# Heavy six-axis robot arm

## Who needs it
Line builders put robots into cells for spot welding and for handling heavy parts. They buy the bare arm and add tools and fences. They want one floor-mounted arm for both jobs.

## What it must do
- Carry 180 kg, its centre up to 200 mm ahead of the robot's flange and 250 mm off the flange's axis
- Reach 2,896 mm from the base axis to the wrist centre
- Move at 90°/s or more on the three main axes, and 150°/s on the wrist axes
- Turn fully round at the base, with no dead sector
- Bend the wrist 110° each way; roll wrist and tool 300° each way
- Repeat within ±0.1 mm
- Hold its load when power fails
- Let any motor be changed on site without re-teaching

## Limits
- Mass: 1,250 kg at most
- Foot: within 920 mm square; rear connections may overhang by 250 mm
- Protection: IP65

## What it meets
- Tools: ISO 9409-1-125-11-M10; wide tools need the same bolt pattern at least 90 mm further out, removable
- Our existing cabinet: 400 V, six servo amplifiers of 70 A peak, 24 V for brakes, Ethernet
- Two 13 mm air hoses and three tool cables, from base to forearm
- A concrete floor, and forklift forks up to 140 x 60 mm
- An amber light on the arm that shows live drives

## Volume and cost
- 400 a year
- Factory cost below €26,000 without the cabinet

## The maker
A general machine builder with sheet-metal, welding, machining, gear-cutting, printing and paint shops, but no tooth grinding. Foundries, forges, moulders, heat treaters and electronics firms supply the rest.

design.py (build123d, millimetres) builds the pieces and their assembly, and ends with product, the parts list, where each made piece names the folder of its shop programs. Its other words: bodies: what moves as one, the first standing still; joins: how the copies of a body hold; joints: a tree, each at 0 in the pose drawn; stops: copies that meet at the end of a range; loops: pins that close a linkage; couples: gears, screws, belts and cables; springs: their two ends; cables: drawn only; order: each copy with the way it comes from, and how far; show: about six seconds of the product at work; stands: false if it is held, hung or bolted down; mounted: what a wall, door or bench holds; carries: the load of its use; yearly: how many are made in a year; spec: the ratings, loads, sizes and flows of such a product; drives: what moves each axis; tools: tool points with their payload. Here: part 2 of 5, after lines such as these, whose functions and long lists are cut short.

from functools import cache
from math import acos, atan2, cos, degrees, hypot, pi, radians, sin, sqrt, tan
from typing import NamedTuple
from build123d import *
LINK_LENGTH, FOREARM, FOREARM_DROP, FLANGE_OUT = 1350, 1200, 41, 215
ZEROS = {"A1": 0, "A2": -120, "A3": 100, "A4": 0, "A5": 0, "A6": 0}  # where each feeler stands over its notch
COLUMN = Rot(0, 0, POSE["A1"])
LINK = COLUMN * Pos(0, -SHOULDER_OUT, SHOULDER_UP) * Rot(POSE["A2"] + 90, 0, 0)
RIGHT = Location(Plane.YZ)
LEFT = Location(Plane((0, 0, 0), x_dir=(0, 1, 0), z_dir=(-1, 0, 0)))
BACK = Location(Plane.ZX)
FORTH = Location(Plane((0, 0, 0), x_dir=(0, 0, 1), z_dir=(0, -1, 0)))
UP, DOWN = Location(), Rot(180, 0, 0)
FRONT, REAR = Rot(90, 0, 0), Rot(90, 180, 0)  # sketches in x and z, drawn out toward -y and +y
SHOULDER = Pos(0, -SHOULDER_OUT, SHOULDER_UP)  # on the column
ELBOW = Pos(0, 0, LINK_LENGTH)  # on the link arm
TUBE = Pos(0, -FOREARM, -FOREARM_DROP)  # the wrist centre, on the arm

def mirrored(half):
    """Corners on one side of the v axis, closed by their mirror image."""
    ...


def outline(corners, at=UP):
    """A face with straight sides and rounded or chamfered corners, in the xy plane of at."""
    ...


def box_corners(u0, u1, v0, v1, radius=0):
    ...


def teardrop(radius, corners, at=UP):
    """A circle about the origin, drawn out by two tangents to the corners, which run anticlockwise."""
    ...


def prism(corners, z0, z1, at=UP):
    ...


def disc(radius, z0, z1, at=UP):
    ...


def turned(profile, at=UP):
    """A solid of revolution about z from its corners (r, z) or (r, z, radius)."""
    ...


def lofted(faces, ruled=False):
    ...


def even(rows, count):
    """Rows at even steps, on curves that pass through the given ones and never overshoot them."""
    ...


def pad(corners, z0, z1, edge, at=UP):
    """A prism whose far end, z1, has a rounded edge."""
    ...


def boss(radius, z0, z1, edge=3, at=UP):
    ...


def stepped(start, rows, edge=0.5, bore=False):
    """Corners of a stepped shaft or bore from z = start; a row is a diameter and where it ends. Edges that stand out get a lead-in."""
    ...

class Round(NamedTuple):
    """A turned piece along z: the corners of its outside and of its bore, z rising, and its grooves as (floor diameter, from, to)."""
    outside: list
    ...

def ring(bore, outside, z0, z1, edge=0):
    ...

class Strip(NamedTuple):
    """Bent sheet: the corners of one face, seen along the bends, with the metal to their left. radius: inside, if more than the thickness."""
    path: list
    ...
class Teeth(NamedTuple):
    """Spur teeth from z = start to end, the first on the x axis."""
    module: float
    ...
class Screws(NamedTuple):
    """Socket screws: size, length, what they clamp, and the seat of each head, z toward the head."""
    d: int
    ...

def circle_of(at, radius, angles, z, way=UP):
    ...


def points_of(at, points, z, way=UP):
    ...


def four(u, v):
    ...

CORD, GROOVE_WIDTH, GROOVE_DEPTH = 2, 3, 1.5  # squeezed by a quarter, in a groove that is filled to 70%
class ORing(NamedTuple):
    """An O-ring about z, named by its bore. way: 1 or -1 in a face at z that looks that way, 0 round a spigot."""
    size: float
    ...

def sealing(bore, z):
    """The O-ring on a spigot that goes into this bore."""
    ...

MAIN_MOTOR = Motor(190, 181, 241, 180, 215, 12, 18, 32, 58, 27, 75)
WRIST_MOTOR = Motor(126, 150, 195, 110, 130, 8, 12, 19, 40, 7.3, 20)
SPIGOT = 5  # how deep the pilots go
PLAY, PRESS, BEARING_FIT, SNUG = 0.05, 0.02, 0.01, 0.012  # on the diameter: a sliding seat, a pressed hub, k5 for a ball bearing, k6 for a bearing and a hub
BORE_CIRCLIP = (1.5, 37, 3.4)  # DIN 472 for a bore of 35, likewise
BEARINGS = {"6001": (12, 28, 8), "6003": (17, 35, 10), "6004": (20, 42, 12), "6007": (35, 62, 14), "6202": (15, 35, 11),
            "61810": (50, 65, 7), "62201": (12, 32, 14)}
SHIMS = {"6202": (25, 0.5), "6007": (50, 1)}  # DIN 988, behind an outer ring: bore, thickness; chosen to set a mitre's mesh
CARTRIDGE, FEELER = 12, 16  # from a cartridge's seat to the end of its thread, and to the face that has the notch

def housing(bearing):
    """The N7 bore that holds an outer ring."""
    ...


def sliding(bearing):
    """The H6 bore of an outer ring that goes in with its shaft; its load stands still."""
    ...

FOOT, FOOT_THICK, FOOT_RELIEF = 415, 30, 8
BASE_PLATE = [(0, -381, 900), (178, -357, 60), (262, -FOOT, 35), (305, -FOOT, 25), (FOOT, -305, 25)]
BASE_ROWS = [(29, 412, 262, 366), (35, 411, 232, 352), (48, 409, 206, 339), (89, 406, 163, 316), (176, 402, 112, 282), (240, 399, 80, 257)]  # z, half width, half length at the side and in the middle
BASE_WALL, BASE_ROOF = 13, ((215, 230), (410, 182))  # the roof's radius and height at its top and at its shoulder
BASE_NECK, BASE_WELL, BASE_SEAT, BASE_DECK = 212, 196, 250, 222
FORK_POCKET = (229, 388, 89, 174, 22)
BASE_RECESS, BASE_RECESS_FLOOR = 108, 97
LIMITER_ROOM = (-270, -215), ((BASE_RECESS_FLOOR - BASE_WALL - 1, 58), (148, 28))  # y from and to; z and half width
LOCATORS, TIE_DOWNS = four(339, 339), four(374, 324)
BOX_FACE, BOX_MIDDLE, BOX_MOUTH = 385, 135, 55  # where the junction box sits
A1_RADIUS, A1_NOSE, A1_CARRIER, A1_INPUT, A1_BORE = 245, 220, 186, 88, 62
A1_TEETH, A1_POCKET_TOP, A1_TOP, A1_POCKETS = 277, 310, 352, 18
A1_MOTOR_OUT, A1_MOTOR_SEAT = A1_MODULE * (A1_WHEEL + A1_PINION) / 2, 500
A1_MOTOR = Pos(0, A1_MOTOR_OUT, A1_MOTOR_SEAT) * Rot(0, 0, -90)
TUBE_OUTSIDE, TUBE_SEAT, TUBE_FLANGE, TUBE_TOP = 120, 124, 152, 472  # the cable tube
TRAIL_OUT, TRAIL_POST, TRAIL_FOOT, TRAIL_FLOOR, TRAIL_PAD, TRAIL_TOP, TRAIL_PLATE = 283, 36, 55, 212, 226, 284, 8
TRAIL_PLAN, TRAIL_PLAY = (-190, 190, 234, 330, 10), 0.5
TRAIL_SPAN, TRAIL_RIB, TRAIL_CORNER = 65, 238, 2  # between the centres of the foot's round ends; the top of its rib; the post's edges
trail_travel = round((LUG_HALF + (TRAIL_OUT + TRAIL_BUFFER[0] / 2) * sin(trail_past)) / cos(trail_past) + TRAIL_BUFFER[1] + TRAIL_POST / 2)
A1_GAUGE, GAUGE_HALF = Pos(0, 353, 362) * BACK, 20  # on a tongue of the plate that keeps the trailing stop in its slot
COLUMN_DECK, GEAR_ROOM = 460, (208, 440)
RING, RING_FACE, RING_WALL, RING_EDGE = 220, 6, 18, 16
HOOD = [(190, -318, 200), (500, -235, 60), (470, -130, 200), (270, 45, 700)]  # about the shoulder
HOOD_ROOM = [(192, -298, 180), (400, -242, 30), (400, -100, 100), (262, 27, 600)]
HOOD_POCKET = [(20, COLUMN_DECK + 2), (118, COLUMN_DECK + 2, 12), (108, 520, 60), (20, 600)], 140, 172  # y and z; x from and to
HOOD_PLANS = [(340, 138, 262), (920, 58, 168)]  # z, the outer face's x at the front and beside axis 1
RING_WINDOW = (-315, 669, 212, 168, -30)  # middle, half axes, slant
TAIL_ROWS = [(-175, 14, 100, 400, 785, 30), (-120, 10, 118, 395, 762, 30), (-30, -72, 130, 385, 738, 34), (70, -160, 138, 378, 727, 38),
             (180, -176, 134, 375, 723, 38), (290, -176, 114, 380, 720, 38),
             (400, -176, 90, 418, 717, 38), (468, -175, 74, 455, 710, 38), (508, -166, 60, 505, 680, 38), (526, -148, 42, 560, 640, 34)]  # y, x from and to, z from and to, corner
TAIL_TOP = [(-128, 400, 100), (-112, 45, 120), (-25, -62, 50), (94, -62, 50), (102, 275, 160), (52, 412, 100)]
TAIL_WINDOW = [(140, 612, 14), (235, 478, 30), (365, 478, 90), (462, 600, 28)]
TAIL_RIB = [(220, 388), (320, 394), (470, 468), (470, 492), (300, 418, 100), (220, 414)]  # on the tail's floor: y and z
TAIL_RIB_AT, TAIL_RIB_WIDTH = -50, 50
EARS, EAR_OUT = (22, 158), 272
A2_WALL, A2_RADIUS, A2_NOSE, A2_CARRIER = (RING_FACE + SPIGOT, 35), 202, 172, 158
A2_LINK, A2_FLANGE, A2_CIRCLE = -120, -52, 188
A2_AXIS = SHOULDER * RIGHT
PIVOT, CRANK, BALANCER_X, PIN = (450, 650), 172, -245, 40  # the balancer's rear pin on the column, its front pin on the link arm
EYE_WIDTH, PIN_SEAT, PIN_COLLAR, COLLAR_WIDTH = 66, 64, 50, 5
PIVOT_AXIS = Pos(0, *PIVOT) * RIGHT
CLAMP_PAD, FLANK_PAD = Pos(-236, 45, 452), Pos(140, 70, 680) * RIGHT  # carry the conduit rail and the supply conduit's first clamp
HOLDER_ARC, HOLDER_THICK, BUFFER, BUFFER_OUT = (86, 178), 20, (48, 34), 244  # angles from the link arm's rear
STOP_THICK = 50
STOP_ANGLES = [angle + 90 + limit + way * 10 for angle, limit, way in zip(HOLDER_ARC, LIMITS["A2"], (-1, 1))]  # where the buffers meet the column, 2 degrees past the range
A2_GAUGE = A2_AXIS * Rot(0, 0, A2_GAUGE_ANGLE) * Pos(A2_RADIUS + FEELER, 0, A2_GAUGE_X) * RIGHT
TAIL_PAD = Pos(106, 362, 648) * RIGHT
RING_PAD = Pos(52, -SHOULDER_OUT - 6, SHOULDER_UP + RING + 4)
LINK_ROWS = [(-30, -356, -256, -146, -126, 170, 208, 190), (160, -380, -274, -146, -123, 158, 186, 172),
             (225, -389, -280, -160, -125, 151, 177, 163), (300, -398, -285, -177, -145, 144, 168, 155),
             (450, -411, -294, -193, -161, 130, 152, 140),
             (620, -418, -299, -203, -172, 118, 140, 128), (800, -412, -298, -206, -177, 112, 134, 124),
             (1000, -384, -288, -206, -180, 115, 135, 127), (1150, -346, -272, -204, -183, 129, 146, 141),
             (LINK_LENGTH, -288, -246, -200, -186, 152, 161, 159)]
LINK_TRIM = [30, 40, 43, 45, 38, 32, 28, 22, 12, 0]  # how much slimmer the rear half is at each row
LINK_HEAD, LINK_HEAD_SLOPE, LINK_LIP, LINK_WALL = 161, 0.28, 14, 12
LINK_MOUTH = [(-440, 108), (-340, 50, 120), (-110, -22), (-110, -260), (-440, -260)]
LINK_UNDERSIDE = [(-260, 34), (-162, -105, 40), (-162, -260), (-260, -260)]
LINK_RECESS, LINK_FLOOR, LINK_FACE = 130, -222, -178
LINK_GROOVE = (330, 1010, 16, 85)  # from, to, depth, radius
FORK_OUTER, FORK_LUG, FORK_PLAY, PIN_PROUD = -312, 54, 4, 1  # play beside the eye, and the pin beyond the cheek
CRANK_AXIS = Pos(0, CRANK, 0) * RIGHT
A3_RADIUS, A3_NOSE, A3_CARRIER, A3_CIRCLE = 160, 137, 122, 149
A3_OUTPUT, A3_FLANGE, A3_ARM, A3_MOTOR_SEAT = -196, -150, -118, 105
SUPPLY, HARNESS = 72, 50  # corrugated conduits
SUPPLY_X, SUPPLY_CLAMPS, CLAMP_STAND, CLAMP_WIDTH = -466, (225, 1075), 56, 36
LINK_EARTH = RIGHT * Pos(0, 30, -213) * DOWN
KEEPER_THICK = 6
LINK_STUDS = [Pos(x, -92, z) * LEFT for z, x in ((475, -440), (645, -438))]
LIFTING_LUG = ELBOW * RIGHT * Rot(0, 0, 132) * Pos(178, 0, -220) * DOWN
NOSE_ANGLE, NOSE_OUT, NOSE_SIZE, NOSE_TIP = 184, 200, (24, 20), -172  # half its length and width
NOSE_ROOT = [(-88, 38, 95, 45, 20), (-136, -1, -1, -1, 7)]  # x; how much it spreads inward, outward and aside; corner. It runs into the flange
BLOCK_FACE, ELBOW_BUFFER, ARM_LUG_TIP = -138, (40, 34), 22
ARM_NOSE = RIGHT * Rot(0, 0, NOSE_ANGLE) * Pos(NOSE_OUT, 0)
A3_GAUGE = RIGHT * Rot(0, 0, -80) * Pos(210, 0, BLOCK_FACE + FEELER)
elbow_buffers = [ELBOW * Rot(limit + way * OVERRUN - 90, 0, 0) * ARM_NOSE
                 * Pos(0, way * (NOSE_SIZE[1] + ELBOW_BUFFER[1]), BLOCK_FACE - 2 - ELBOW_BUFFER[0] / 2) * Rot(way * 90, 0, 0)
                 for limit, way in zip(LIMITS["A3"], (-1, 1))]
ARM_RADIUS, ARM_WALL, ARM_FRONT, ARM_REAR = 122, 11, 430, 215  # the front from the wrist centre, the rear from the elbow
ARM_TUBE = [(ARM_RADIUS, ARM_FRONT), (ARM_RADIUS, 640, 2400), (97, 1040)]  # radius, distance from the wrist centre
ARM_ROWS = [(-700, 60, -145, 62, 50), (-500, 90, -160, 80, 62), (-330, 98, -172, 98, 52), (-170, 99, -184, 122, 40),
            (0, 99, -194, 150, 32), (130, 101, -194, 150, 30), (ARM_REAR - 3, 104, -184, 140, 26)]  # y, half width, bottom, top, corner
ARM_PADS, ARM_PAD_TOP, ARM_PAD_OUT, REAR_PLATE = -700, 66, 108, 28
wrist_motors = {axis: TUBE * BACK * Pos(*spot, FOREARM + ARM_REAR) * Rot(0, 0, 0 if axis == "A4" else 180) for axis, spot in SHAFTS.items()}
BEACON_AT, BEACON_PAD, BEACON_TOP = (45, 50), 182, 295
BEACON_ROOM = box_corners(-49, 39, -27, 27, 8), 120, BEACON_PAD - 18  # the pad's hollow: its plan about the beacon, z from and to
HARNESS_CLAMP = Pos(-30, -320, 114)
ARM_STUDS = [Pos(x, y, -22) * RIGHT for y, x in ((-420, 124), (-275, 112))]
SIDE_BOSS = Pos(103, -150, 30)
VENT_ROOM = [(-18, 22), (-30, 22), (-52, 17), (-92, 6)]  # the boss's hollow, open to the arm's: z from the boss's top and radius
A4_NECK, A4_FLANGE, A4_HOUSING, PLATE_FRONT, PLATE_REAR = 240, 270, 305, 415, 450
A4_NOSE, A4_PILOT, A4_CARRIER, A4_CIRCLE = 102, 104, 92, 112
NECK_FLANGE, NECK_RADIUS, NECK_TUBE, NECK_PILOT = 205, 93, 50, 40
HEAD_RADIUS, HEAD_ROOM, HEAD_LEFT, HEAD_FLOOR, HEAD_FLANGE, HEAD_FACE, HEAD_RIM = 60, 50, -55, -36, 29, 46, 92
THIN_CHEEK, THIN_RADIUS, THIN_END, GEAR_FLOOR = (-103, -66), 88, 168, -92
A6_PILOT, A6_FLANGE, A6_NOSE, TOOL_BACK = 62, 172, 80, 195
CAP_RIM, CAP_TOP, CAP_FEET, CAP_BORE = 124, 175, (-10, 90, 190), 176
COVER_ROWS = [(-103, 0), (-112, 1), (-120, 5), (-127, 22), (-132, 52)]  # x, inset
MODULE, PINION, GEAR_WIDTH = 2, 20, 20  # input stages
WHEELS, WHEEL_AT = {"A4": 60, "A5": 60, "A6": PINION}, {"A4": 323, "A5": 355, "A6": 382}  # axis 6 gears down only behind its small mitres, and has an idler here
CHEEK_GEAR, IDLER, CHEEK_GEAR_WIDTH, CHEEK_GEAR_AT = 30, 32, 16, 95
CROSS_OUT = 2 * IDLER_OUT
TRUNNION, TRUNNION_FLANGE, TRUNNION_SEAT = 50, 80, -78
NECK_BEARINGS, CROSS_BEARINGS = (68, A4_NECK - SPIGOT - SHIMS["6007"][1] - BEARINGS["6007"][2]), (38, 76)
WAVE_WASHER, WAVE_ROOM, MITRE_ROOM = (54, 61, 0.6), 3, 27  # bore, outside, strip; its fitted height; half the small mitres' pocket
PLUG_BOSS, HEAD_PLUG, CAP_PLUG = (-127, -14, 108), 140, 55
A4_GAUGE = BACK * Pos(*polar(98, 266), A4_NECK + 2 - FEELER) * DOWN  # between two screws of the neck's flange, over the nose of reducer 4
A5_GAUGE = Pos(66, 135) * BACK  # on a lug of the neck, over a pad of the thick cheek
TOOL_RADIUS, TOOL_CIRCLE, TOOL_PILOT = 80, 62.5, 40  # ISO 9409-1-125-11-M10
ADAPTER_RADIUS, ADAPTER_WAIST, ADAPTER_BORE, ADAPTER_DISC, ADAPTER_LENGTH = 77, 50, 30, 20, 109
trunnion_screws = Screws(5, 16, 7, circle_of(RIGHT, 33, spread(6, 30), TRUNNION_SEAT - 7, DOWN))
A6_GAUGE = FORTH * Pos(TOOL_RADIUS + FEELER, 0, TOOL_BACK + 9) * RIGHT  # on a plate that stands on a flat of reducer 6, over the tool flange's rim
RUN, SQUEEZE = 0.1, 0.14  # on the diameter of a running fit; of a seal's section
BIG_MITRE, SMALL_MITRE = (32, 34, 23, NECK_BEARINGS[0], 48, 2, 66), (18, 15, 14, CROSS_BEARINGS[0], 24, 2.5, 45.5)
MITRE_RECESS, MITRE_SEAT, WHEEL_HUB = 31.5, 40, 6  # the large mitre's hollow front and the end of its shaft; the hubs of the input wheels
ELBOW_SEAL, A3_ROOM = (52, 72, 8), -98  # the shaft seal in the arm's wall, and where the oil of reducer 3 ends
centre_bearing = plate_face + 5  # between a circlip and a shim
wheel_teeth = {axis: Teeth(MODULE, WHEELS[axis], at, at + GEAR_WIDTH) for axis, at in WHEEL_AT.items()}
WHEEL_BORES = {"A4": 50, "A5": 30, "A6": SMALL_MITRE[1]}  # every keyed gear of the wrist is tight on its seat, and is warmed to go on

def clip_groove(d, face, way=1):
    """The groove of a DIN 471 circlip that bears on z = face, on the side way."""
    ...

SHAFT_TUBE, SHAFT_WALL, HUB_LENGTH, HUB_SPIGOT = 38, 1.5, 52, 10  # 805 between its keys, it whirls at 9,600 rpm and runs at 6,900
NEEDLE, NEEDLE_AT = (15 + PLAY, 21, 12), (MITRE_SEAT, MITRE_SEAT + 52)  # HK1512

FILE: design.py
hollow_rear, HOLLOW_BORE = wheel_teeth["A5"].end + 4, 17
neck_ends = [z + BEARINGS["6007"][2] for z in NECK_BEARINGS]
HOLLOW_SHAFT = Round(stepped(MITRE_SEAT,
                             [(BIG_MITRE[1] + PRESS, BIG_MITRE[3]), (35 + BEARING_FIT, neck_ends[0]), (42, NECK_BEARINGS[1]),
                              (35 + BEARING_FIT, neck_ends[1] + 1), (33, WHEEL_AT["A5"] - WHEEL_HUB),
                              (WHEEL_BORES["A5"] + PRESS, hollow_rear)], 0.4),
                     stepped(MITRE_SEAT, [(NEEDLE[1] - PRESS, NEEDLE_AT[1] + NEEDLE[2]), (HOLLOW_BORE, hollow_rear)], bore=True),
                     [clip_groove(WHEEL_BORES["A5"], wheel_teeth["A5"].end)])
centre_end = centre_bearing + BEARINGS["6202"][2]
centre_floor = centre_end + SHIMS["6202"][1]
centre_relief = centre_floor + 2
RACEWAY = 0.005  # under size, h5: between the centre shaft's two seats the needles run on it, and its wheel slides along it
CENTRE_SHAFT = Round(stepped(SMALL_MITRE[2], [(SMALL_MITRE[1] + SNUG, SMALL_MITRE[3]), (SMALL_MITRE[1] - RACEWAY, WHEEL_AT["A6"]),
                                              (WHEEL_BORES["A6"] + SNUG, centre_end)]), (),
                     [clip_groove(15, SMALL_MITRE[3]), clip_groove(15, WHEEL_AT["A6"], -1)])
big_mitre_key, small_mitre_key = (MITRE_SEAT + BIG_MITRE[3]) / 2, (SMALL_MITRE[2] + SMALL_MITRE[3]) / 2

# Across the wrist, z points to the thin cheek. A shim and a circlip in the bore take the thrust of each cross shaft's mitre.
cheek_teeth, idler_teeth = (Teeth(MODULE, count, CHEEK_GEAR_AT, CHEEK_GEAR_AT + CHEEK_GEAR_WIDTH) for count in (CHEEK_GEAR, IDLER))
cross_outer, END_FLOAT = CROSS_BEARINGS[1] + BEARINGS["6202"][2], 0.1
cross_shoulder, cross_clip, cheek_key = CROSS_BEARINGS[0] - END_FLOAT, cross_outer + SHIMS["6202"][1], (cross_outer + cheek_teeth.end) / 2
CROSS_GROOVE = (BORE_CIRCLIP[1], cross_clip - 0.1, cross_clip + BORE_CIRCLIP[0])
CROSS_SHAFT = Round(stepped(SMALL_MITRE[2], [(15 + SNUG, CROSS_BEARINGS[0] + BEARINGS["6202"][2]), (19, CROSS_BEARINGS[1]),
                                             (15 + SNUG, cheek_teeth.end + 3)]), (), [clip_groove(15, cheek_teeth.end)])
CHEEK_WHEEL = Round(stepped(cross_outer, [(SMALL_MITRE[4], cheek_teeth.start), (cheek_teeth.tip, cheek_teeth.end)]),
                    stepped(cross_outer, [(15, cheek_teeth.end)], bore=True))
idler_bearing = idler_teeth.end - BEARINGS["62201"][2]
IDLER_WHEEL = Round(stepped(idler_teeth.start, [(idler_teeth.tip, idler_teeth.end)]),
                    stepped(idler_teeth.start, [(28, idler_bearing), (housing("62201"), idler_teeth.end)], bore=True))
IDLER_PIN = Round(stepped(-GEAR_FLOOR - 18, [(12 + 2 * PRESS, -GEAR_FLOOR), (16, idler_bearing), (12 + BEARING_FIT, idler_teeth.end + 3)]),
                  (), [clip_groove(12, idler_teeth.end)])
trunnion_end, TRUNNION_RING = 2 - HEAD_FLOOR, sealing(TRUNNION, -TRUNNION_SEAT - 8)
TRUNNION_PIN = Round(stepped(trunnion_end - 3,
                             [(44, trunnion_end), (TRUNNION + BEARING_FIT, -TRUNNION_SEAT),
                              (TRUNNION_FLANGE, trunnion_screws.grip - TRUNNION_SEAT), (46, -GEAR_FLOOR)]),
                     stepped(trunnion_end - 3, [(30, cross_shoulder), (sliding("6202"), -GEAR_FLOOR)], bore=True),
                     [TRUNNION_RING.groove], [CROSS_GROOVE])

# ---------------------------------------------------------------- tool flange and adapter
adapter_face = FLANGE_OUT + ADAPTER_LENGTH
TOOL_FLANGE = ring(2 * TOOL_PILOT, 2 * TOOL_RADIUS, TOOL_BACK, FLANGE_OUT, 1)
ADAPTER = Round([(TOOL_PILOT - PLAY / 2, FLANGE_OUT - 6, -1), (TOOL_PILOT - PLAY / 2, FLANGE_OUT), (ADAPTER_RADIUS, FLANGE_OUT, -1),
                 (ADAPTER_RADIUS, FLANGE_OUT + ADAPTER_DISC, -1), (ADAPTER_WAIST, FLANGE_OUT + ADAPTER_DISC, 3),
                 (ADAPTER_WAIST, adapter_face - ADAPTER_DISC, 3), (ADAPTER_RADIUS, adapter_face - ADAPTER_DISC, -1),
                 (ADAPTER_RADIUS, adapter_face, -1)],
                stepped(FLANGE_OUT - 6, [(2 * ADAPTER_BORE, adapter_face - (FLANGE_OUT - TOOL_BACK - SPIGOT)),
                                         (2 * TOOL_PILOT, adapter_face)], 1, True))  # the tool's bore is as deep as the flange's
DOWEL, DOWEL_AT = (10, 20), Pos(TOOL_CIRCLE, 0, FLANGE_OUT - 10)

# ---------------------------------------------------------------- counterbalancer; z runs from the rear pin to the front pin
# Oil on the rod's side of the piston pulls the rod in.
# It is charged to 165 bar with the link arm upright, and reaches 235 bar and 44 kN at full stroke.
crank_pin = (COLUMN.inverse() * LINK * CRANK_AXIS).position
balancer_line = Vector(0, crank_pin.Y - PIVOT[0], crank_pin.Z - PIVOT[1])
BALANCER = COLUMN * Location(Plane((BALANCER_X, *PIVOT), x_dir=(1, 0, 0), z_dir=balancer_line))
EYE_RADIUS, EYE_REACH, EYE_THREAD, STUD = 54, 95, (36, 2), 34
BARREL_OUTSIDE, BARREL_HEAD, BARREL_BORE, BARREL_FRONT = 86, 130, 63, 455
ROD, ROD_LENGTH, PISTON_SPAN, PISTON_THREAD, END_THREAD, END_DEPTH, END_FLANGE = 40, 334, (-34, 10), (30, 2), (68, 2), (22, 42), 10
LOCK_NUT = (55, 14)  # on the rear eye; it holds the barrel with its accumulators upright: across, thick
barrel_rear, rod_shoulder = EYE_REACH + LOCK_NUT[1] + END_FLANGE, balancer_line.length - EYE_REACH
BARREL = Round([(BARREL_OUTSIDE / 2, barrel_rear, -1), (BARREL_OUTSIDE / 2, 363), (BARREL_HEAD / 2, 385), (BARREL_HEAD / 2, 425),
                (48, 442), (48, BARREL_FRONT, -1)],
               stepped(barrel_rear, [(END_THREAD[0], barrel_rear + END_DEPTH[0] + 5), (BARREL_BORE, BARREL_FRONT - END_DEPTH[0] - 5),
                                     (END_THREAD[0], BARREL_FRONT)], 1, True),
               (), [(END_THREAD[0] + 0.5, z, z + 4) for z in (barrel_rear + END_DEPTH[0] + 1, BARREL_FRONT - END_DEPTH[0] - 5)])
END_CORD, CORD_AT, RELIEF = 3, 34, 4  # O-rings of the two ends
end_rows = [(BARREL_BORE - RUN, -END_DEPTH[0]), (END_THREAD[0], 0), (BARREL_OUTSIDE + 4, END_FLANGE)]
end_groove = (BARREL_BORE - 1.6 * END_CORD, -CORD_AT - 2, -CORD_AT + 2)
BACK_UP, BACK_UP_SPLIT = 1.5, 0.5  # the gland's O-ring holds the oil, and a ring behind it shuts the gap: its width, its scarf cut
gland_groove = (*end_groove[:2], end_groove[2] + BACK_UP)


def relief(thread, shoulder, way):
    """The run-out of a thread that lies on the side way of its shoulder."""
    return (thread[0] - 2 * thread[1], *sorted((shoulder, shoulder + way * RELIEF)))


BARREL_END = Round(stepped(-END_DEPTH[1], [*end_rows, (EYE_THREAD[0], END_FLANGE + LOCK_NUT[1] + STUD)], 1), (),
                   [end_groove, relief(END_THREAD, 0, -1), relief(EYE_THREAD, END_FLANGE, 1)])
ROD_SEAL, PISTON_SEAL, BOOT, BOOT_CUFF = (50, -30, -23), (53, -22, -14), 76, 12
PISTON_RING = ORing(ROD - 1, PISTON_SPAN[1] / 2)  # in the piston's socket, round the rod
GLAND = Round(stepped(-END_DEPTH[1], [*end_rows, (56, END_FLANGE + BOOT_CUFF)], 1),
              stepped(-END_DEPTH[1], [(ROD, END_FLANGE + BOOT_CUFF)], 1, True), [gland_groove, relief(END_THREAD, 0, -1)], [ROD_SEAL])
PISTON_ROD = Round(stepped(PISTON_SPAN[0], [(PISTON_THREAD[0], 0), (ROD - RUN, ROD_LENGTH), (EYE_THREAD[0], ROD_LENGTH + STUD)], 1), (),
                   [relief(PISTON_THREAD, 0, -1), relief(EYE_THREAD, ROD_LENGTH, 1)])
PISTON = Round(stepped(PISTON_SPAN[0], [(BARREL_BORE - RUN, PISTON_SPAN[1])], 1),
               stepped(PISTON_SPAN[0], [(PISTON_THREAD[0], 0), (ROD, PISTON_SPAN[1])], 1, True), [PISTON_SEAL],
               [(PISTON_RING.size + 2 * CORD, *PISTON_RING.groove[1:])])
ACCUMULATOR, PORT_AT, PORT_OUT, OIL_WAY, GAUGE_THREAD = 124, 430, 77, 13, (13.16, 1.337)  # G1/4 for the gauge
accumulator_ports = [Pos(0, 0, PORT_AT) * Rot(way * 135, 0, 0) * Pos(0, 0, PORT_OUT) for way in (1, -1)]
gauge_port, filler_port = (Pos(0, 0, 402) * Rot(0, 0, angle) * RIGHT * Pos(0, 0, BARREL_HEAD / 2 - 2) for angle in (155, 192))
breather_port, BREATHER_THREAD = Pos(0, 0, barrel_rear + END_DEPTH[1] + 8) * Rot(0, 0, -90) * RIGHT * Pos(0, 0, BARREL_OUTSIDE / 2), (10, 1)  # vents the room behind the piston
# Each eye's inner ring is clamped, so that the eye turns in its own bearing: the front one by the pin's shoulder against a land
# in the fork, the rear one by a cap against the pin's collar. A pin's z = 0 lies under its keeper or cap
front_shoulder = FORK_OUTER - PIN_PROUD - BALANCER_X + EYE_WIDTH / 2
FORK_LAND, FRONT_SEAT, CAP_WASHER, CAP_DRAW = 47, 30, 60, 0.5
FRONT_PIN = Round(stepped(front_shoulder - EYE_WIDTH - FRONT_SEAT, [(PIN - PRESS, front_shoulder), (PIN_COLLAR - PRESS, 0)], 1))
rear_face = -EYE_WIDTH - COLLAR_WIDTH
REAR_PIN = Round(stepped(rear_face - PIN_SEAT, [(PIN + 2 * PRESS, rear_face), (PIN_COLLAR, -EYE_WIDTH), (PIN - PRESS, -CAP_DRAW)], 1))
rear_pin = PIVOT_AXIS * Pos(0, 0, BALANCER_X - EYE_WIDTH / 2) * DOWN
front_pin_screws = Screws(8, 20, KEEPER_THICK, points_of(UP, [(-12, 0), (12, 0)], KEEPER_THICK))
rear_pin_screws = Screws(12, 30, KEEPER_THICK + CAP_DRAW, [Pos(0, 0, KEEPER_THICK)])

# ---------------------------------------------------------------- junction box
BOX_HALF, BOX_BACK, BOX_FLOOR, BOX_ROOF, BOX_LIP, SHEET = 150, 560, 50, 320, 24, 3
GASKET, GASKET_GAP = (18, 2), 1.6  # between the lid and the frame's lips: wide and thick, and as squeezed
box_rear = BOX_BACK - SHEET - GASKET_GAP
BOX_FRAME = Strip([(box_rear, BOX_ROOF - BOX_LIP), (box_rear, BOX_ROOF), (BOX_FACE, BOX_ROOF), (BOX_FACE, BOX_FLOOR),
                   (box_rear, BOX_FLOOR), (box_rear, BOX_FLOOR + BOX_LIP)], SHEET)
BOX_LID = Strip([(BOX_HALF, BOX_FACE), (BOX_HALF, BOX_BACK), (-BOX_HALF, BOX_BACK), (-BOX_HALF, BOX_FACE)], SHEET)
PANEL = REAR * Pos(0, 0, BOX_BACK)
box_screws = Screws(8, 16, SHEET, points_of(REAR, [(u, BOX_MIDDLE + v) for u, v in four(85, 55)], BOX_FACE + SHEET))
LID_COLUMNS, LID_ROWS = (-115, 0, 115), (BOX_FLOOR + 15, BOX_ROOF - 15)
lid_screws = Screws(5, 12, SHEET + GASKET_GAP, points_of(PANEL, [(u, z) for u in LID_COLUMNS for z in LID_ROWS], 0))
MOTOR_SOCKET, SOCKET_HOLE = PANEL * Pos(45, 245), 20.3
socket_screws = Screws(4, 10, 4, points_of(MOTOR_SOCKET, four(65, 16), 4))
box_sockets, box_fittings = points_of(PANEL, [(-105, 245), (-105, 180), (-55, 180), (-5, 180)], 0), points_of(PANEL,
    [(55, 180), (105, 180)], 0)
EARTH_LUG, CLINCH = 1.5, {4: (5.4, 7.9), 5: (6.4, 8.7)}  # self-clinching nuts by thread: shank, body
earth_screws = Screws(8, 16, EARTH_LUG, [PANEL * Pos(105, 115, EARTH_LUG)])
base_earth_screws = Screws(8, 16, EARTH_LUG + SHEET, points_of(REAR, [(85, BOX_MIDDLE)], BOX_FACE + SHEET + EARTH_LUG))
link_earth_screws = Screws(8, 12, EARTH_LUG, [LINK_EARTH * Pos(0, 0, EARTH_LUG)])
BOX_GAP, FOAM = 4, (12, 6)  # between the frame's edges and the lid; the foam tape there, wide and thick
BOX_WAY = REAR * Pos(0, BOX_MIDDLE, BOX_FACE + SHEET)
# What passes through the grommet and up axis 1: diameter, and place in the bundle.
BUNDLE = {"motor 1": (13, -22, 30), "resolver 1": (8, -5, 42), "motor 2": (13, -18, -32), "resolver 2": (8, 0, -42),
          "harness": (30, -32, 0), "hose 1": (22, 28, 13), "hose 2": (22, 28, -13),
          "tool 1": (10, 4, 12), "tool 2": (10, 4, 0), "tool 3": (10, 4, -12)}
BOARD_SIZE, BOARD_THICK, STANDOFF = (140, 80), 1.6, 10
BOARD = Pos(0, 475, BOX_FLOOR + SHEET + STANDOFF)
BOARD_HOLES = [(k * (BOARD_SIZE[0] / 2 - 5), side * (BOARD_SIZE[1] / 2 - 5)) for k in (-1, 0, 1) for side in (-1, 1)]
RESOLVER_SOCKETS, BOARD_JACK, BOARD_SUPPLY = [(-19, 33), (-46, 33), (19, 33), (46, 33), (-46, -33), (-19, -33)], (52, -8), (52, -33)
JACK_PEGS = [(BOARD_JACK[0] + 6.36, BOARD_JACK[1] + 4.44 + side * 5.715) for side in (-1, 1)]
board_screws = Screws(3, 6, BOARD_THICK, points_of(BOARD, BOARD_HOLES, BOARD_THICK))


# ---------------------------------------------------------------- conduits, brackets, beacon
def clamp_screws(d, places, length=25):
    """A conduit runs along the z of each place; the clamp's foot lies toward its -x."""
    return Screws(8, length, CLAMP_FOOT, [place * Pos(CLAMP_FOOT - STANDS[d], way * (d / 2 + 21), 0) * RIGHT for place in places
            for way in (1, -1)])


STANDS, CLAMP_FOOT, CLAMP_RING, RIB = {SUPPLY: CLAMP_STAND, HARNESS: 45}, 12, 13, 9
CONDUIT_ENDS = 170, 1110
RAIL_THICK, RAIL_END, RAIL_WIDTH = 8, -530, 50
rail_screws = Screws(8, 20, RAIL_THICK, points_of(CLAMP_PAD, [(0, -13), (0, 13)], RAIL_THICK))
STRAP_THICK, STRAP_HALF, STRAP_TOP, STRAP_END, STRAP_EAR = 4, 35, 88, 154, 72
SUPPLY_STRAP = Strip([(-STRAP_END, ARM_PAD_TOP), (-70, ARM_PAD_TOP), (-48, STRAP_TOP), (48, STRAP_TOP), (70, ARM_PAD_TOP),
                      (ARM_PAD_OUT, ARM_PAD_TOP)], STRAP_THICK)
strap_face, TROUGH = ARM_PAD_TOP + STRAP_THICK, 8
CONNECTOR_PLATE = Strip([(78, strap_face), (122, strap_face), (122, TROUGH), (205, TROUGH), (222, 108)], SHEET)
strap_screws = Screws(8, 16, STRAP_THICK, points_of(Pos(0, ARM_PADS), [(-92, -18), (-92, 18)], strap_face))
plate_screws = Screws(8, 20, STRAP_THICK + SHEET, points_of(Pos(0, ARM_PADS), [(92, -18), (92, 18)], strap_face + SHEET))
PLATE_HALF = 70
arm_fittings, arm_sockets = (points_of(Pos(0, ARM_PADS), spots, TROUGH + SHEET)
                             for spots in ([(146, -48), (146, 48)], [(184, -48), (184, 0), (184, 48)]))
rail_clamps = {d: CLAMP_PAD * Pos(x - CLAMP_PAD.position.X, 0, RAIL_THICK + STANDS[d]) * BACK for d, x in ((HARNESS, -330), (SUPPLY, -455))}
link_clamps = [Pos(SUPPLY_X, 0, z) * Rot(0, 0, 180) for z in SUPPLY_CLAMPS]
arm_clamps = {HARNESS: HARNESS_CLAMP * Pos(0, 0, STANDS[HARNESS]) * Rot(0, -90, 0),
              SUPPLY: Pos(CLAMP_WIDTH / 2 + 2 - STRAP_END, ARM_PADS, strap_face + CLAMP_STAND) * Rot(0, -90, 0)}
flank_clamp = Pos(FLANK_PAD.position) * Pos(CLAMP_STAND, 0)
flank_clamp_screws = clamp_screws(SUPPLY, [flank_clamp])
rail_clamp_screws = {d: clamp_screws(d, [place], CLAMP_FOOT + RAIL_THICK) for d, place in rail_clamps.items()}
arm_clamp_screws = {d: clamp_screws(d, [place]) for d, place in arm_clamps.items()}
link_clamp_screws = clamp_screws(SUPPLY, link_clamps)
BEACON_PLATE = Strip([(BEACON_AT[1] - 45, BEACON_PAD - 24), (BEACON_AT[1] - 45, BEACON_PAD), (BEACON_AT[1] + 40, BEACON_PAD)], STRAP_THICK)
post_foot, POST_HALF, POST_THICK, BEACON_PLATE_HALF = BEACON_PAD + STRAP_THICK, 20, 6, 57
BEACON_POST = Strip([(BEACON_AT[1] + 22, BEACON_TOP), (BEACON_AT[1] - 36, BEACON_TOP), (BEACON_AT[1] - 36, post_foot),
                     (BEACON_AT[1] + 40, post_foot)], POST_THICK)
BEACON, LENS_THREAD = Pos(*BEACON_AT, BEACON_TOP), (42, 1.5)
beacon_plate_screws = Screws(6, 12, STRAP_THICK, points_of(Pos(*BEACON_AT), [(-44, 0), (42, 0)], post_foot))
post_screws = Screws(6, 20, STRAP_THICK + POST_THICK, points_of(Pos(*BEACON_AT), [(-10, 29), (10, 29)], post_foot + POST_THICK))

# ---------------------------------------------------------------- oil plugs and zeroing cartridges, each in the frame of its piece
# Each gear unit has a plug to fill it and one to drain it; the wrist is tilted to bring its plugs high or low.
head_plug = RIGHT * Rot(0, 90, 0) * Rot(-HEAD_PLUG, 0, 0) * Pos(0, 0, HEAD_RADIUS + 1)
cap_plug = Pos(0, -CAP_PLUG, CAP_TOP - 6)
column_plug, a1_drain = Pos(-120, -90, COLUMN_DECK - 1), Pos(0, A1_NOSE - 1, A1_TEETH - 2) * BACK
link_plugs = circle_of(RIGHT, 110, (235, 305), -202, DOWN)
ELBOW_PLUGS = [(90, 167), (-105, 200)]  # angle and distance from axis 3
elbow_plugs = [RIGHT * Rot(0, 0, angle) * Pos(out, 0, A3_ROOM - 3) * RIGHT for angle, out in ELBOW_PLUGS]
housing_plug = Pos(0, 0, 360) * Rot(0, 0, 180) * RIGHT * Pos(0, 0, ARM_RADIUS - 1)
plate_plug = Pos(0, 0, PLATE_REAR)  # shuts the way of the anvil that backs the centre shaft while its gears go on
bridge_plug = Pos(0, *PLUG_BOSS[:2]) * RIGHT * Pos(0, 0, PLUG_BOSS[2])
cover_plug = Pos(COVER_ROWS[-1][0] + 4, -93, -14) * LEFT
# With the gear cover off, the swivel is turned to bring one of these two holes over each screw of the head
access_plugs = circle_of(RIGHT, 77, (158, 202), GEAR_FLOOR + 4, DOWN)

# A cartridge's feeler is pressed down into a notch in the next link.
A1_NOTCH, A2_NOTCH = Rot(0, 0, -ZEROS["A1"]) * A1_GAUGE, Rot(-ZEROS["A2"] - 90, 0, 0) * SHOULDER.inverse() * A2_GAUGE
A3_NOTCH = ELBOW * Rot(ZEROS["A3"] - 90, 0, 0) * A3_GAUGE
A4_NOTCH, A5_NOTCH = Rot(0, ZEROS["A4"], 0) * A4_GAUGE, Rot(-ZEROS["A5"], 0, 0) * A5_GAUGE
A6_NOTCH = Rot(0, 0, ZEROS["A6"]) * FORTH.inverse() * A6_GAUGE  # in the rim of the tool flange, which is drawn along z

# ---------------------------------------------------------------- castings
def lens(z, half, side, middle, corner):
    """The base's plan: straight at the sides, bowed in front and behind."""
    with BuildSketch(Plane.XY.offset(z)) as plan:
        with BuildLine():
            Line((half, -side), (half, side))
            ThreePointArc((half, side), (0, middle), (-half, side))
            Line((-half, side), (-half, -side))
            ThreePointArc((-half, -side), (0, -middle), (half, -side))
        make_face()
        fillet(plan.vertices(), corner)
    return plan.sketch.face()


def base_mound(wall):
    """The flared body under its conical roof; with wall, the room inside it."""
    rows = [(-5, *BASE_ROWS[2][1:]), *BASE_ROWS[3:]] if wall else BASE_ROWS
    (r0, z0), (r1, z1) = BASE_ROOF
    body = lofted([lens(z, half - wall, side - 1.2 * wall, middle - 1.1 * wall, 24 - wall) for z, half, side, middle in even(rows, 12)])
    roof = turned([(0, -10), (2 * r1 - r0, -10), (2 * r1 - r0, 2 * z1 - z0 - wall), (r0 - 20, z0 + 5 - wall), (0, z0 + 5 - wall)],
                  Rot(0, 0, 90))
    mound = (body & roof).solid()
    shoulder = mound.faces().filter_by(GeomType.CONE)[0].outer_wire().edges()
    return mound if wall else mound.fillet(14, shoulder)


def base_recess(wall):
    half, floor = BASE_RECESS + wall, BASE_RECESS_FLOOR - wall
    return prism([(-half, floor, 14 + wall), (half, floor, 14 + wall), (half - 10, 260), (10 - half, 260)], 150, FOOT, FRONT)


def trail_slot(width):
    """The way of the trailing stop's foot or post, of that width."""
    with BuildSketch() as slot:
        with Locations((0, TRAIL_OUT)):
            SlotCenterToCenter(2 * trail_travel + TRAIL_SPAN - TRAIL_PLAY, width + TRAIL_PLAY)
    return slot.sketch.face()


@cache
def base_casting():
    x0, x1, z0, z1, corner = FORK_POCKET
    half = BASE_PLATE + [(x, -y, r) for x, y, r in reversed(BASE_PLATE)]
    with BuildPart() as base:
        add(pad(mirrored(half), 0, FOOT_THICK, 4))  # foot plate
        add([prism(box_corners(-190, 190, -FOOT - 5, FOOT + 5), -1, FOOT_RELIEF),
             prism(box_corners(-FOOT - 5, FOOT + 5, -225, 225), -1, FOOT_RELIEF)], mode=Mode.SUBTRACT)  # relief between the four feet
        add(base_mound(0) - base_recess(0))
        add(prism(box_corners(-120, 120, FOOT_THICK - 5, 215, 20), 200, BOX_FACE, REAR))  # seat of the junction box
        add(base_mound(BASE_WALL) - base_recess(BASE_WALL), mode=Mode.SUBTRACT)  # hollow
        add(prism(box_corners(-106, 106, FOOT_THICK + 10, 201, 10), 215, BOX_FACE - 20, REAR), mode=Mode.SUBTRACT)  # hollow of that seat
        add(turned([(0, FOOT_RELIEF + 30), (BASE_NECK, FOOT_RELIEF + 30), (BASE_NECK, BASE_SEAT, 4), (0, BASE_SEAT)], Rot(0, 0, 90)))  # neck under the reducer
        add(lofted([outline(box_corners(-half_x, half_x, -out, -190, 10), Pos(0, 0, z))
                    for z, half_x, out in ((BASE_RECESS_FLOOR - 5, 60, 306), (166, 45, 298))]))  # block for a range limiter that is sold apart
        add(prism(mirrored([(BASE_RECESS - 14, BASE_RECESS_FLOOR - 5), (40, 160, 8)]), 190, 280, FRONT))  # its gussets
        add(lofted([outline(box_corners(-half_x, half_x, *LIMITER_ROOM[0], 10), Pos(0, 0, z)) for z, half_x in LIMITER_ROOM[1]]),
            mode=Mode.SUBTRACT)  # cored out from below
        add(prism(box_corners(*TRAIL_PLAN), TRAIL_FLOOR - 14, TRAIL_PAD))  # pad of the trailing stop
        add(prism(trail_slot(TRAIL_FOOT), TRAIL_FLOOR, TRAIL_PAD + 1), mode=Mode.SUBTRACT)
        add(boss(BASE_WELL, 0, BASE_DECK, 14), mode=Mode.SUBTRACT)
        add([disc(A1_CARRIER, BASE_SEAT - SPIGOT, BASE_SEAT + 1), disc(TUBE_SEAT / 2, BASE_DECK - 1, BASE_SEAT)], mode=Mode.SUBTRACT)  # seats of the reducer and the cable tube
        add([disc(BOX_MOUTH, 300, BOX_FACE + 1, Pos(0, 0, BOX_MIDDLE) * BACK),
             prism(box_corners(-BOX_MOUTH, BOX_MOUTH, 0, BOX_MIDDLE + BOX_MOUTH, 20), 150, 220, REAR)], mode=Mode.SUBTRACT)  # cable way
        add([prism(box_corners(way * x0, way * x1, z0, z1, corner), -FOOT, FOOT, FRONT) for way in (1, -1)], mode=Mode.SUBTRACT)  # fork pockets
        add([disc(9, -1, FOOT_RELIEF, Pos(*spot)) for spot in TIE_DOWNS], mode=Mode.SUBTRACT)  # room for the heads of the screws that hold the casting on the mill
    return base.part


def hood(wall):
    """The ring round the shoulder motor, cut off by its slanted, rounded outer face; with wall, the room inside it."""
    side = teardrop(RING - wall, HOOD_ROOM if wall else HOOD)
    plans = [outline([(-60, -620), (front - wall, -620), (beside - wall, -20, 420), (beside - 110 - wall, 260), (-60, 260)], Pos(0, 0, z))
             for z, front, beside in HOOD_PLANS]
    solid = (prism(side, A2_WALL[1] if wall else RING_FACE, 300, A2_AXIS) & lofted(plans, ruled=True)).solid()
    return solid if wall else solid.fillet(RING_EDGE,
        [e for e in solid.edges() if (e @ 0).X > 50 and (e @ 1).X > 50 and e.geom_type == GeomType.BSPLINE
         and len([f for f in solid.faces() if e in f.edges() and abs(f.normal_at(e @ 0.5).X) < 0.01]) == 1])


def tail(wall):
    """The frame behind the ring, which carries the balancer; with wall, the room inside it."""
    rows = [(y, x0 + wall, x1 - wall, z0 + wall, z1 - wall, r - wall / 2) for y, x0, x1, z0, z1, r in TAIL_ROWS]
    rows = [*rows[1:-3], (rows[-3][0] + 25, rows[-3][1] + 14, rows[-3][2] - 20, rows[-3][3] + 50, rows[-3][4] - 30, 30)] if wall else rows
    return lofted([outline(box_corners(z0, z1, x0, x1, r), Pos(0, y, 0) * BACK) for y, x0, x1, z0, z1, r in even(rows, 22)])


@cache
def column_casting():
    y, z, long, short, slant = RING_WINDOW
    motor, ring_body = MAIN_MOTOR.frame / 2 + 5, hood(0)
    with BuildPart() as column:
        add(ring_body)
        add(tail(0))
        add(boss(84, COLUMN_DECK - 10, 536, 14))  # round the seal of the cable tube
        add(hood(RING_WALL), mode=Mode.SUBTRACT)  # hollow
        add(tail(RING_WALL), mode=Mode.SUBTRACT)
        add(prism(*HOOD_POCKET, RIGHT), mode=Mode.SUBTRACT)  # the hood's tip is cored out beside the tail's wall
        add(prism(TAIL_RIB, TAIL_RIB_AT - TAIL_RIB_WIDTH / 2, TAIL_RIB_AT + TAIL_RIB_WIDTH / 2, RIGHT))  # feeds the tail's thick end
        add(turned([(0, A1_TOP), (A1_RADIUS, A1_TOP), (A1_RADIUS, 395, 70), (GEAR_ROOM[0] - 2, COLUMN_DECK, 34), (0, COLUMN_DECK)],
                   Rot(0, 0, 90)))  # foot on the reducer
        add(prism(TAIL_TOP, 640, 900), mode=Mode.SUBTRACT)  # opening over motor 1
        add(prism(TAIL_WINDOW, -250, 250, RIGHT), mode=Mode.SUBTRACT)  # side windows
        add(prism(box_corners(-10, 110, 520, 630, 35), 450, 560, REAR), mode=Mode.SUBTRACT)  # rear window
        with BuildSketch(Plane.YZ.offset(A2_WALL[1] + 20)):  # opening round motor 2
            with Locations((y, z)):
                Ellipse(long, short, rotation=slant)
        extrude(amount=260, mode=Mode.SUBTRACT)
        fillet([edge for edge in column.edges(Select.LAST) if ring_body.shell().distance_to(edge @ 0.5) < 0.01], RING_EDGE / 2)
        add(boss(46, -128, BALANCER_X + EYE_WIDTH / 2 + COLLAR_WIDTH, 4, PIVOT_AXIS))  # boss of the balancer
        add([pad(box_corners(-motor, motor, -motor, motor, 20), COLUMN_DECK - A1_MOTOR_SEAT - 2, -4, 3, A1_MOTOR),
             prism(box_corners(5 - motor, motor - 5, 5 - motor, motor - 5, 40), -5, 0, A1_MOTOR),
             boss(64, -10, -90, 8, A1_MOTOR)])  # seat of motor 1, relieved round its machined face
        add([pad(box_corners(-30, 30, -34, 34, 12), -17, 0, 3, RING_PAD), pad(box_corners(-14, 14, -28, 28, 5), -22, 0, 2, TAIL_PAD)])  # spare pads
        add(pad(box_corners(-12, 12, A1_TOP + 3, 393, 4), A1_RADIUS - 8, A1_NOTCH.position.Y - FEELER, 3, REAR))  # rib with the notch of axis 1
        post = [(-28, 0, 6), (14, 0, 4), (14, -CARTRIDGE, 3), (-38, -CARTRIDGE, 10), (-118, 70), (-88, 86)]
        add(prism(post, -13, 13, A2_GAUGE * FRONT))  # post of the cartridge of axis 2
        add([pad(teardrop(20, [(-45, 26), (-45, -26)]), A1_TOP + 6, A1_TOP + 40, 3, Rot(0, 0, angle) * Pos(EAR_OUT, 0, 0))
             for angle in EARS])  # ears for transport
        add(pad(box_corners(-22, 22, -30, 30, 8), -70, 0, 3, CLAMP_PAD))  # pad of the conduit rail
        add(pad(box_corners(-68, 68, -20, 20, 10), -30, 0, 3, FLANK_PAD))  # pad of the supply conduit's first clamp
        stop = [(200, 30), (RING - 1, 30), (BUFFER_OUT + 24, -5, 20), (BUFFER_OUT + 24, -60, 8), (RING - 2, -60, 8),
                (RING - 6, RING_FACE + 1), (200, RING_FACE + 1)]
        add([prism(stop, 0, way * STOP_THICK, A2_AXIS * Rot(0, 0, angle) * FRONT) for angle, way in zip(STOP_ANGLES, (1, -1))])  # stops for the buffers
        add(boss(GEAR_ROOM[0], A1_TOP - 1, GEAR_ROOM[1], 30), mode=Mode.SUBTRACT)
        add([disc(A1_NOSE - 4, A1_TOP - 1, A1_TOP + SPIGOT), disc(TUBE_OUTSIDE / 2 + 2, 400, 500), disc(70, COLUMN_DECK - 10, 520)],
            mode=Mode.SUBTRACT)  # pilot of reducer 1, cable tube and its seal
        add([disc(48, -80, 0, A1_MOTOR), disc(MAIN_MOTOR.spigot / 2, -SPIGOT - 3, 1, A1_MOTOR)], mode=Mode.SUBTRACT)  # room of the pinion and pilot of motor 1
        add([disc(A2_CARRIER, 0, A2_WALL[0], A2_AXIS), disc(MAIN_MOTOR.spigot / 2, 0, A2_WALL[1] + 1, A2_AXIS)], mode=Mode.SUBTRACT)  # pilots of reducer 2 and motor 2
    return column.part


def link_section(z, outer, crease, ridge, inner, w_outer, w_crease, w_ridge, trim, wall=0):
    """Roof-shaped in front and behind, crowned on the inner side; each corner is eased over a share of its two sides."""
    half = [(outer + wall, w_outer - wall, 0.07, 0.2), (crease, w_crease - wall, 0.05, 0.06), (ridge - wall, w_ridge - wall, 0.1, 0.09),
            (inner - wall, (w_ridge - wall) * 0.4, 0.7, 0.45)]
    corners = [*[(x, y - trim * y / w_crease, *ease) for x, y, *ease in half],
               *[(x, -y, after, before) for x, y, before, after in reversed(half)]]
    points = [Vector(x, y, z) for x, y, *_ in corners]
    eased = [(p + (points[k - 1] - p) * corners[k][2], p, p + (points[(k + 1) % 8] - p) * corners[k][3]) for k, p in enumerate(points)]
    return Wire([edge for k, bend in enumerate(eased)
                 for edge in (Edge.make_bezier(*bend), Edge.make_line(bend[2], eased[(k + 1) % 8][0]))])


def link_shell():
    """The bowed box section, closed round the elbow and cut off aslant at its foot."""
    z, outer, crease, *rest = LINK_ROWS[-1]
    head = [(z + rise, outer + LINK_HEAD_SLOPE * rise, crease + LINK_HEAD_SLOPE * rise / 2, *rest[:2],
             *[w * sin(radians(a)) for w in rest[2:]], 0) for a in (75, 60, 45, 32, 20, 10) for rise in [LINK_HEAD * cos(radians(a))]]
    shell = Solid.make_loft([link_section(*row) for row in even([(*row, trim) for row, trim in zip(LINK_ROWS, LINK_TRIM)] + head, 44)])
    shell = (shell - prism(LINK_MOUTH, -260, 260, FRONT)).solid()
    skin = shell.faces().filter_by(GeomType.BSPLINE)
    return shell.fillet(10, [e for e in shell.edges() if max((e @ 0).Z, (e @ 1).Z) < LINK_MOUTH[0][1]
                             and sum(e in f.edges() for f in skin) == 1])


def link_groove(lift):
    """The long scoop in the outer face, in which the supply conduit lies."""
    z0, z1, depth, radius = LINK_GROOVE
    rows = [r for r in even(LINK_ROWS, 30) if z0 - 60 < r[0] < z1 + 60]
    sink = [(depth + 4) * (1 - ((2 * r[0] - z0 - z1) / (z1 - z0)) ** 4) - 4 for r in rows]
    return Solid.make_loft([Wire.make_circle(radius + lift, Plane((r[1] - radius + s, 0, r[0]), x_dir=(-1, 0, 0)))
                            for r, s in zip(rows, sink)])


def fork_cheek(inner):
    """The outer wall, drawn down into the lug that carries the balancer's pin."""
    rows = [(20, FORK_OUTER + 6, 128, 208), (45, FORK_OUTER - 8, 92, 197), (80, -356, 50, 173), (125, -368, 40, 146), (170, -374, 40, 120)]  # z, outer x, y from and to
    web = lofted([outline(box_corners(x, inner - 2, y0, y1, 11), Pos(0, 0, z)) for z, x, y0, y1 in even(rows, 12)])
    return [pad(teardrop(FORK_LUG, [(-58, 170), (-120, 170), (-120, 50)]), inner, FORK_OUTER, 8, CRANK_AXIS), web]


@cache
def link_casting():
    gap = (BALANCER_X - EYE_WIDTH / 2 - FORK_PLAY, BALANCER_X + EYE_WIDTH / 2 + FORK_PLAY)
    rows = [(z, outer + 2, crease, min(ridge, -178), min(inner, -162), *widths, trim)
            for (z, outer, crease, ridge, inner, *widths), trim in zip(LINK_ROWS, LINK_TRIM)]
    room = Solid.make_loft([link_section(*row, wall=LINK_WALL + LINK_LIP * (row[0] < 120)) for row in even(rows, 24)[:-1]], ruled=True)
    cheek, web = fork_cheek(gap[0])
    with BuildPart() as link:
        add(link_shell())
        add(disc(A2_RADIUS, A2_LINK, -250, RIGHT * Rot(0, 0, 90)) - prism(LINK_UNDERSIDE, -260, 260, FRONT))  # shoulder flange
        add(link_groove(0), mode=Mode.SUBTRACT)
        add(room - link_groove(LINK_WALL) - disc(LINK_RECESS + LINK_WALL, -400, -150, ELBOW * RIGHT), mode=Mode.SUBTRACT)  # hollow
        add(prism(box_corners(-304, LINK_FLOOR - 12, -42, 42, 25), LINK_LENGTH - 160, LINK_LENGTH - 100), mode=Mode.SUBTRACT)  # way of the harness
        add(turned([(0, -150), (178, -150), (178, -166, 8), (146, -203, 30), (0, -203)], RIGHT))  # dome over the reducer
        add(boss(12, -12, 0, 2, LINK_EARTH))  # seat of the earth lead
        add([cheek, web - prism(box_corners(-364, FORK_OUTER + 2, 20, 112, 12), 92, 200), boss(FORK_LUG, -150, gap[1], 4, CRANK_AXIS)])  # fork of the balancer
        add(prism(teardrop(FORK_LUG + 6, [(-75, -200), (200, -200), (200, 150), (48, 190)]), *gap, CRANK_AXIS), mode=Mode.SUBTRACT)  # slot in which its eye swings
        add(disc(FORK_LAND / 2, gap[1] - FORK_PLAY, gap[1] + 1, CRANK_AXIS))  # machined land for the eye's inner ring
        add(pad([(195, -45), (232, 0, 12), (195, 45)], -150, -166, 4, RIGHT * Rot(0, 0, 220)))  # lug at the foot
        add(disc(A3_NOSE + 6, LINK_FLOOR - 4, LINK_FACE, ELBOW * RIGHT * Rot(0, 0, 90)))  # elbow hub
        add(pad(box_corners(-28, 22, -22, 22, 10), -30, 0, 5, LIFTING_LUG))  # lifting lug
        inner, outer = ([((ELBOW * RIGHT).inverse() * seat * Pos(u, 0)).position for seat in elbow_buffers] for u in (-26, 26))
        crown = (outer[0] + outer[1]).normalized() * 300
        block = [(at.X, at.Y, 2) for at in (inner[0], outer[0])] + [(crown.X, crown.Y, 150)] + [(at.X, at.Y, 2) for at in (outer[1], inner[1])]
        add(pad(block, -216, BLOCK_FACE, 1.5, ELBOW * RIGHT) - room)  # stop block
        add([boss(13, -30, 0, 3, stud) for stud in LINK_STUDS])  # studs on the outer face
        add([pad(box_corners(-68, 68, -20, 20, 10), x, SUPPLY_X + CLAMP_STAND, 3, Pos(0, 0, z) * RIGHT)
             for z, x in zip(SUPPLY_CLAMPS, (-385, -358))])  # pads of the conduit clamps
        add(boss(LINK_RECESS, -400, LINK_FLOOR, 8, ELBOW * RIGHT), mode=Mode.SUBTRACT)  # recess over the elbow screws
        add([disc(A3_CARRIER, A3_OUTPUT, LINK_FACE + 1, ELBOW * RIGHT), disc(70, A3_OUTPUT - 8, LINK_FACE, ELBOW * RIGHT)],
            mode=Mode.SUBTRACT)  # seat of reducer 3
        add([disc(A2_NOSE, A2_LINK - 2 * SPIGOT, A2_LINK + 1, RIGHT),
             turned([(0, A2_LINK), (160, A2_LINK), (160, -158, 8), (135, -187, 20), (0, -187)], RIGHT)], mode=Mode.SUBTRACT)  # seat of reducer 2
        add(disc(27, -215, -150, Pos(0, 0, 960) * RIGHT), mode=Mode.SUBTRACT)  # core hole
    return link.part


def arm_box(wall):
    rows = [(y, half - wall, z0 + wall, z1 - wall, r - wall) for y, half, z0, z1, r in even(ARM_ROWS, 16)]
    return lofted([outline(box_corners(z0, z1, -half, half, r), Pos(0, y, 0) * BACK)
                   for y, half, z0, z1, r in (rows[:-1] + [(ARM_REAR - 26, *rows[-1][1:])] if wall else rows)])


@cache
def arm_casting():
    axis = TUBE * BACK
    bore = A4_PILOT
    with BuildPart() as arm:
        add(turned([(0, ARM_FRONT), *ARM_TUBE, (0, ARM_TUBE[-1][1])], axis * Rot(0, 0, 180)))  # tapered forearm
        add(arm_box(0))
        add(boss(A3_RADIUS + 3, -84, A3_ARM, 2, RIGHT))  # flange of reducer 3
        add(pad(box_corners(-100, 100, -100, 100, 24), 84, A3_MOTOR_SEAT, 3, RIGHT))  # seat of motor 3
        add(pad(mirrored([(132, -160, 16), (132, -22, 30), (72, 0, 30), (72, 108, 16)]), ARM_REAR - REAR_PLATE, ARM_REAR, 3, REAR))  # rear plate for the wrist motors
        add(pad(box_corners(-ARM_PAD_OUT, ARM_PAD_OUT, -35, 35, 12), 10, ARM_PAD_TOP, 3, Pos(0, ARM_PADS, 0))
            & prism([(-50, -10), (50, -10), (ARM_PAD_OUT + 30, 100), (-ARM_PAD_OUT - 30, 100)], 0, 1000, FRONT))  # pads for the supply
        add(pad(box_corners(-62, 55, -40, 40, 12), 135, BEACON_PAD, 3, Pos(*BEACON_AT)))  # pad of the beacon
        add(pad(box_corners(-22, 22, -55, 55, 10), -30, 0, 3, HARNESS_CLAMP))  # pad of the harness clamp
        add([boss(12, 90 - stud.position.X, 0, 3, stud) for stud in ARM_STUDS])  # studs on the side
        add(turned([(0, -105), (12, -102), (30, -50, 80), (32, 0), (0, 0)], SIDE_BOSS))  # boss of the vent
        add([boss(15, A3_NOSE + 8 - out, 0, 2, plug) for (_, out), plug in zip(ELBOW_PLUGS, elbow_plugs)])  # bosses of the oil plugs
        lug = pad(teardrop(ARM_LUG_TIP, [(-62, 46), (-62, -46)]), 32, -CARTRIDGE, 4, A3_GAUGE)
        add(lug - [disc(A3_RADIUS + 5, A3_ARM, -180, RIGHT), disc(13, 0, 40, A3_GAUGE),
                   prism([(-22, 10, 12), (40, 10), (40, 42), (-22, 42)], -60, 60, A3_GAUGE * FRONT)])  # lug of the cartridge of axis 3
        u, v = NOSE_SIZE
        add([pad(box_corners(-u, u, -v, v, 8), -95, NOSE_TIP, 5, ARM_NOSE),
             lofted([outline(box_corners(-u - back, u + out, -v - side, v + side, corner), ARM_NOSE * Pos(0, 0, x))
                     for x, back, out, side, corner in NOSE_ROOT], ruled=True)])  # stop nose
        add(turned([(0, ARM_FRONT - 1), (bore, ARM_FRONT - 1), (bore, PLATE_REAR + 8),
                    *[(r - ARM_WALL, max(y, PLATE_REAR + 40), *rest) for r, y, *rest in ARM_TUBE], (0, ARM_TUBE[-1][1])],
                   axis * Rot(0, 0, 180)), mode=Mode.SUBTRACT)  # hollow
        add(arm_box(ARM_WALL + 2), mode=Mode.SUBTRACT)
        add(lofted([outline(box_corners(-40, r, -r, r, 0.9 * r), SIDE_BOSS * Pos(0, 0, z)) for z, r in VENT_ROOM], ruled=True),
            mode=Mode.SUBTRACT)  # the vent's boss is cored out
        add(pad(*BEACON_ROOM, 4, Pos(*BEACON_AT)), mode=Mode.SUBTRACT)  # so is the beacon's pad
        add([disc(SHAFT_TUBE / 2 + 5, -720, -400, wrist_motors[name]) for name in ("A5", "A6")], mode=Mode.SUBTRACT)  # room for the lower drive shafts
        add([disc(ELBOW_SEAL[1] / 2, A3_ARM, A3_ROOM + ELBOW_SEAL[2], RIGHT), disc(ELBOW_SEAL[1] / 2 - 5, A3_ARM, -80, RIGHT)],
            mode=Mode.SUBTRACT)  # seat of the shaft seal
        add([disc(A3_NOSE, A3_ARM - 1, A3_ARM + 2 * SPIGOT, RIGHT), boss(118, A3_ARM, A3_ROOM, 6, RIGHT),
             disc(MAIN_MOTOR.spigot / 2, 80, A3_MOTOR_SEAT + 1, RIGHT)], mode=Mode.SUBTRACT)  # pilots of reducer 3 and motor 3
        add([boss_room for place in wrist_motors.values()
             for boss_room in (disc(WRIST_MOTOR.spigot / 2, -SPIGOT - 1, 1, place), disc(21, -35, 0, place))], mode=Mode.SUBTRACT)  # pilots of the wrist motors
    return arm.part


@cache
def neck_casting():
    with BuildPart() as neck:
        add(turned([(0, 0), (NECK_TUBE, 0), (NECK_TUBE, 150, 120), (68, NECK_FLANGE - 6), (70, NECK_FLANGE), (NECK_RADIUS, NECK_FLANGE, 2),
                    (NECK_RADIUS, A4_NECK), (0, A4_NECK)], BACK * Rot(0, 0, 180)))  # neck and its flange
        add(prism(box_corners(HEAD_FACE, 80, -10, 140, 10), -60, 60), mode=Mode.SUBTRACT)
        add(turned([(0, HEAD_LEFT), (44, HEAD_LEFT, 2), (45, -46), (HEAD_RADIUS, -42, 14), (HEAD_RADIUS, HEAD_FLANGE),
                    (HEAD_RIM, HEAD_FLANGE, 2), (HEAD_RIM, HEAD_FACE), (0, HEAD_FACE)], RIGHT))  # head across it
        add(boss(16, 45, HEAD_RADIUS + 2, 1.5, RIGHT * Rot(0, 90, 0) * Rot(-HEAD_PLUG, 0, 0)))  # boss of the oil plug
        add(prism(box_corners(-50, -24, -15, 15, 6), HEAD_RADIUS - 4, HEAD_RADIUS + 5, Rot(210 - HEAD_PLUG - 20, 0, 0)), mode=Mode.SUBTRACT)  # flat beside it
        add(pad(box_corners(-CARTRIDGE, 0, -13, 13, 2), -26, 15, 2, A5_GAUGE * Rot(0, 0, 90) * RIGHT * Rot(0, 0, 90)))  # lug of the cartridge of axis 5
        add(disc(14, -CARTRIDGE, 0, A4_GAUGE))  # lug of the cartridge of axis 4
        add(disc(10, 0, A4_NECK - NECK_FLANGE, A4_GAUGE), mode=Mode.SUBTRACT)
        add(boss(HEAD_ROOM, HEAD_FACE + 1, HEAD_FLOOR, 4, RIGHT), mode=Mode.SUBTRACT)  # room of the mitre gears
        add([disc(housing("61810") / 2, HEAD_LEFT - 1, HEAD_FLOOR - 2, RIGHT), disc(30, HEAD_FLOOR - 3, HEAD_FLOOR + 1, RIGHT)],
            mode=Mode.SUBTRACT)  # seat of the trunnion's bearing and seal
        (front, rear), seat, clear = (NECK_BEARINGS[0] - WAVE_ROOM, NECK_BEARINGS[1] - 4), sliding("6007") / 2, BIG_MITRE[4] / 2 + 2
        add(turned([(0, 30), (clear, 30), (clear, front), (seat, front), (seat, neck_ends[0] + 2),
                    (36, front + 30, 8), (36, 150, 60), (50, 195, 10), (seat, rear), (seat, A4_NECK - SPIGOT),
                    (NECK_PILOT, A4_NECK - SPIGOT), (NECK_PILOT, A4_NECK + 1), (0, A4_NECK + 1)], BACK), mode=Mode.SUBTRACT)
    return neck.part


def cheek_outline(inset=0):
    return teardrop(THIN_RADIUS - inset, [(inset - THIN_END, 64 - inset * 0.9, 36 - inset / 2),
            (inset - THIN_END, inset * 0.9 - 64, 36 - inset / 2)])


def gear_room():
    return teardrop(TRUNNION_FLANGE / 2 + 6, [(-CROSS_OUT - 35, 37, 34), (-CROSS_OUT - 35, -37, 34)])


def gear_pocket(x0, x1):
    return prism(gear_room(), x0, x1, RIGHT)


def cover_groove(out=0):
    """The middle line of the O-ring's groove round the gears, or one that lies out from it, in the cover's joint face."""
    return gear_room().outer_wire().offset_2d(4.5 + out).moved(RIGHT * Pos(0, 0, THIN_CHEEK[0]))
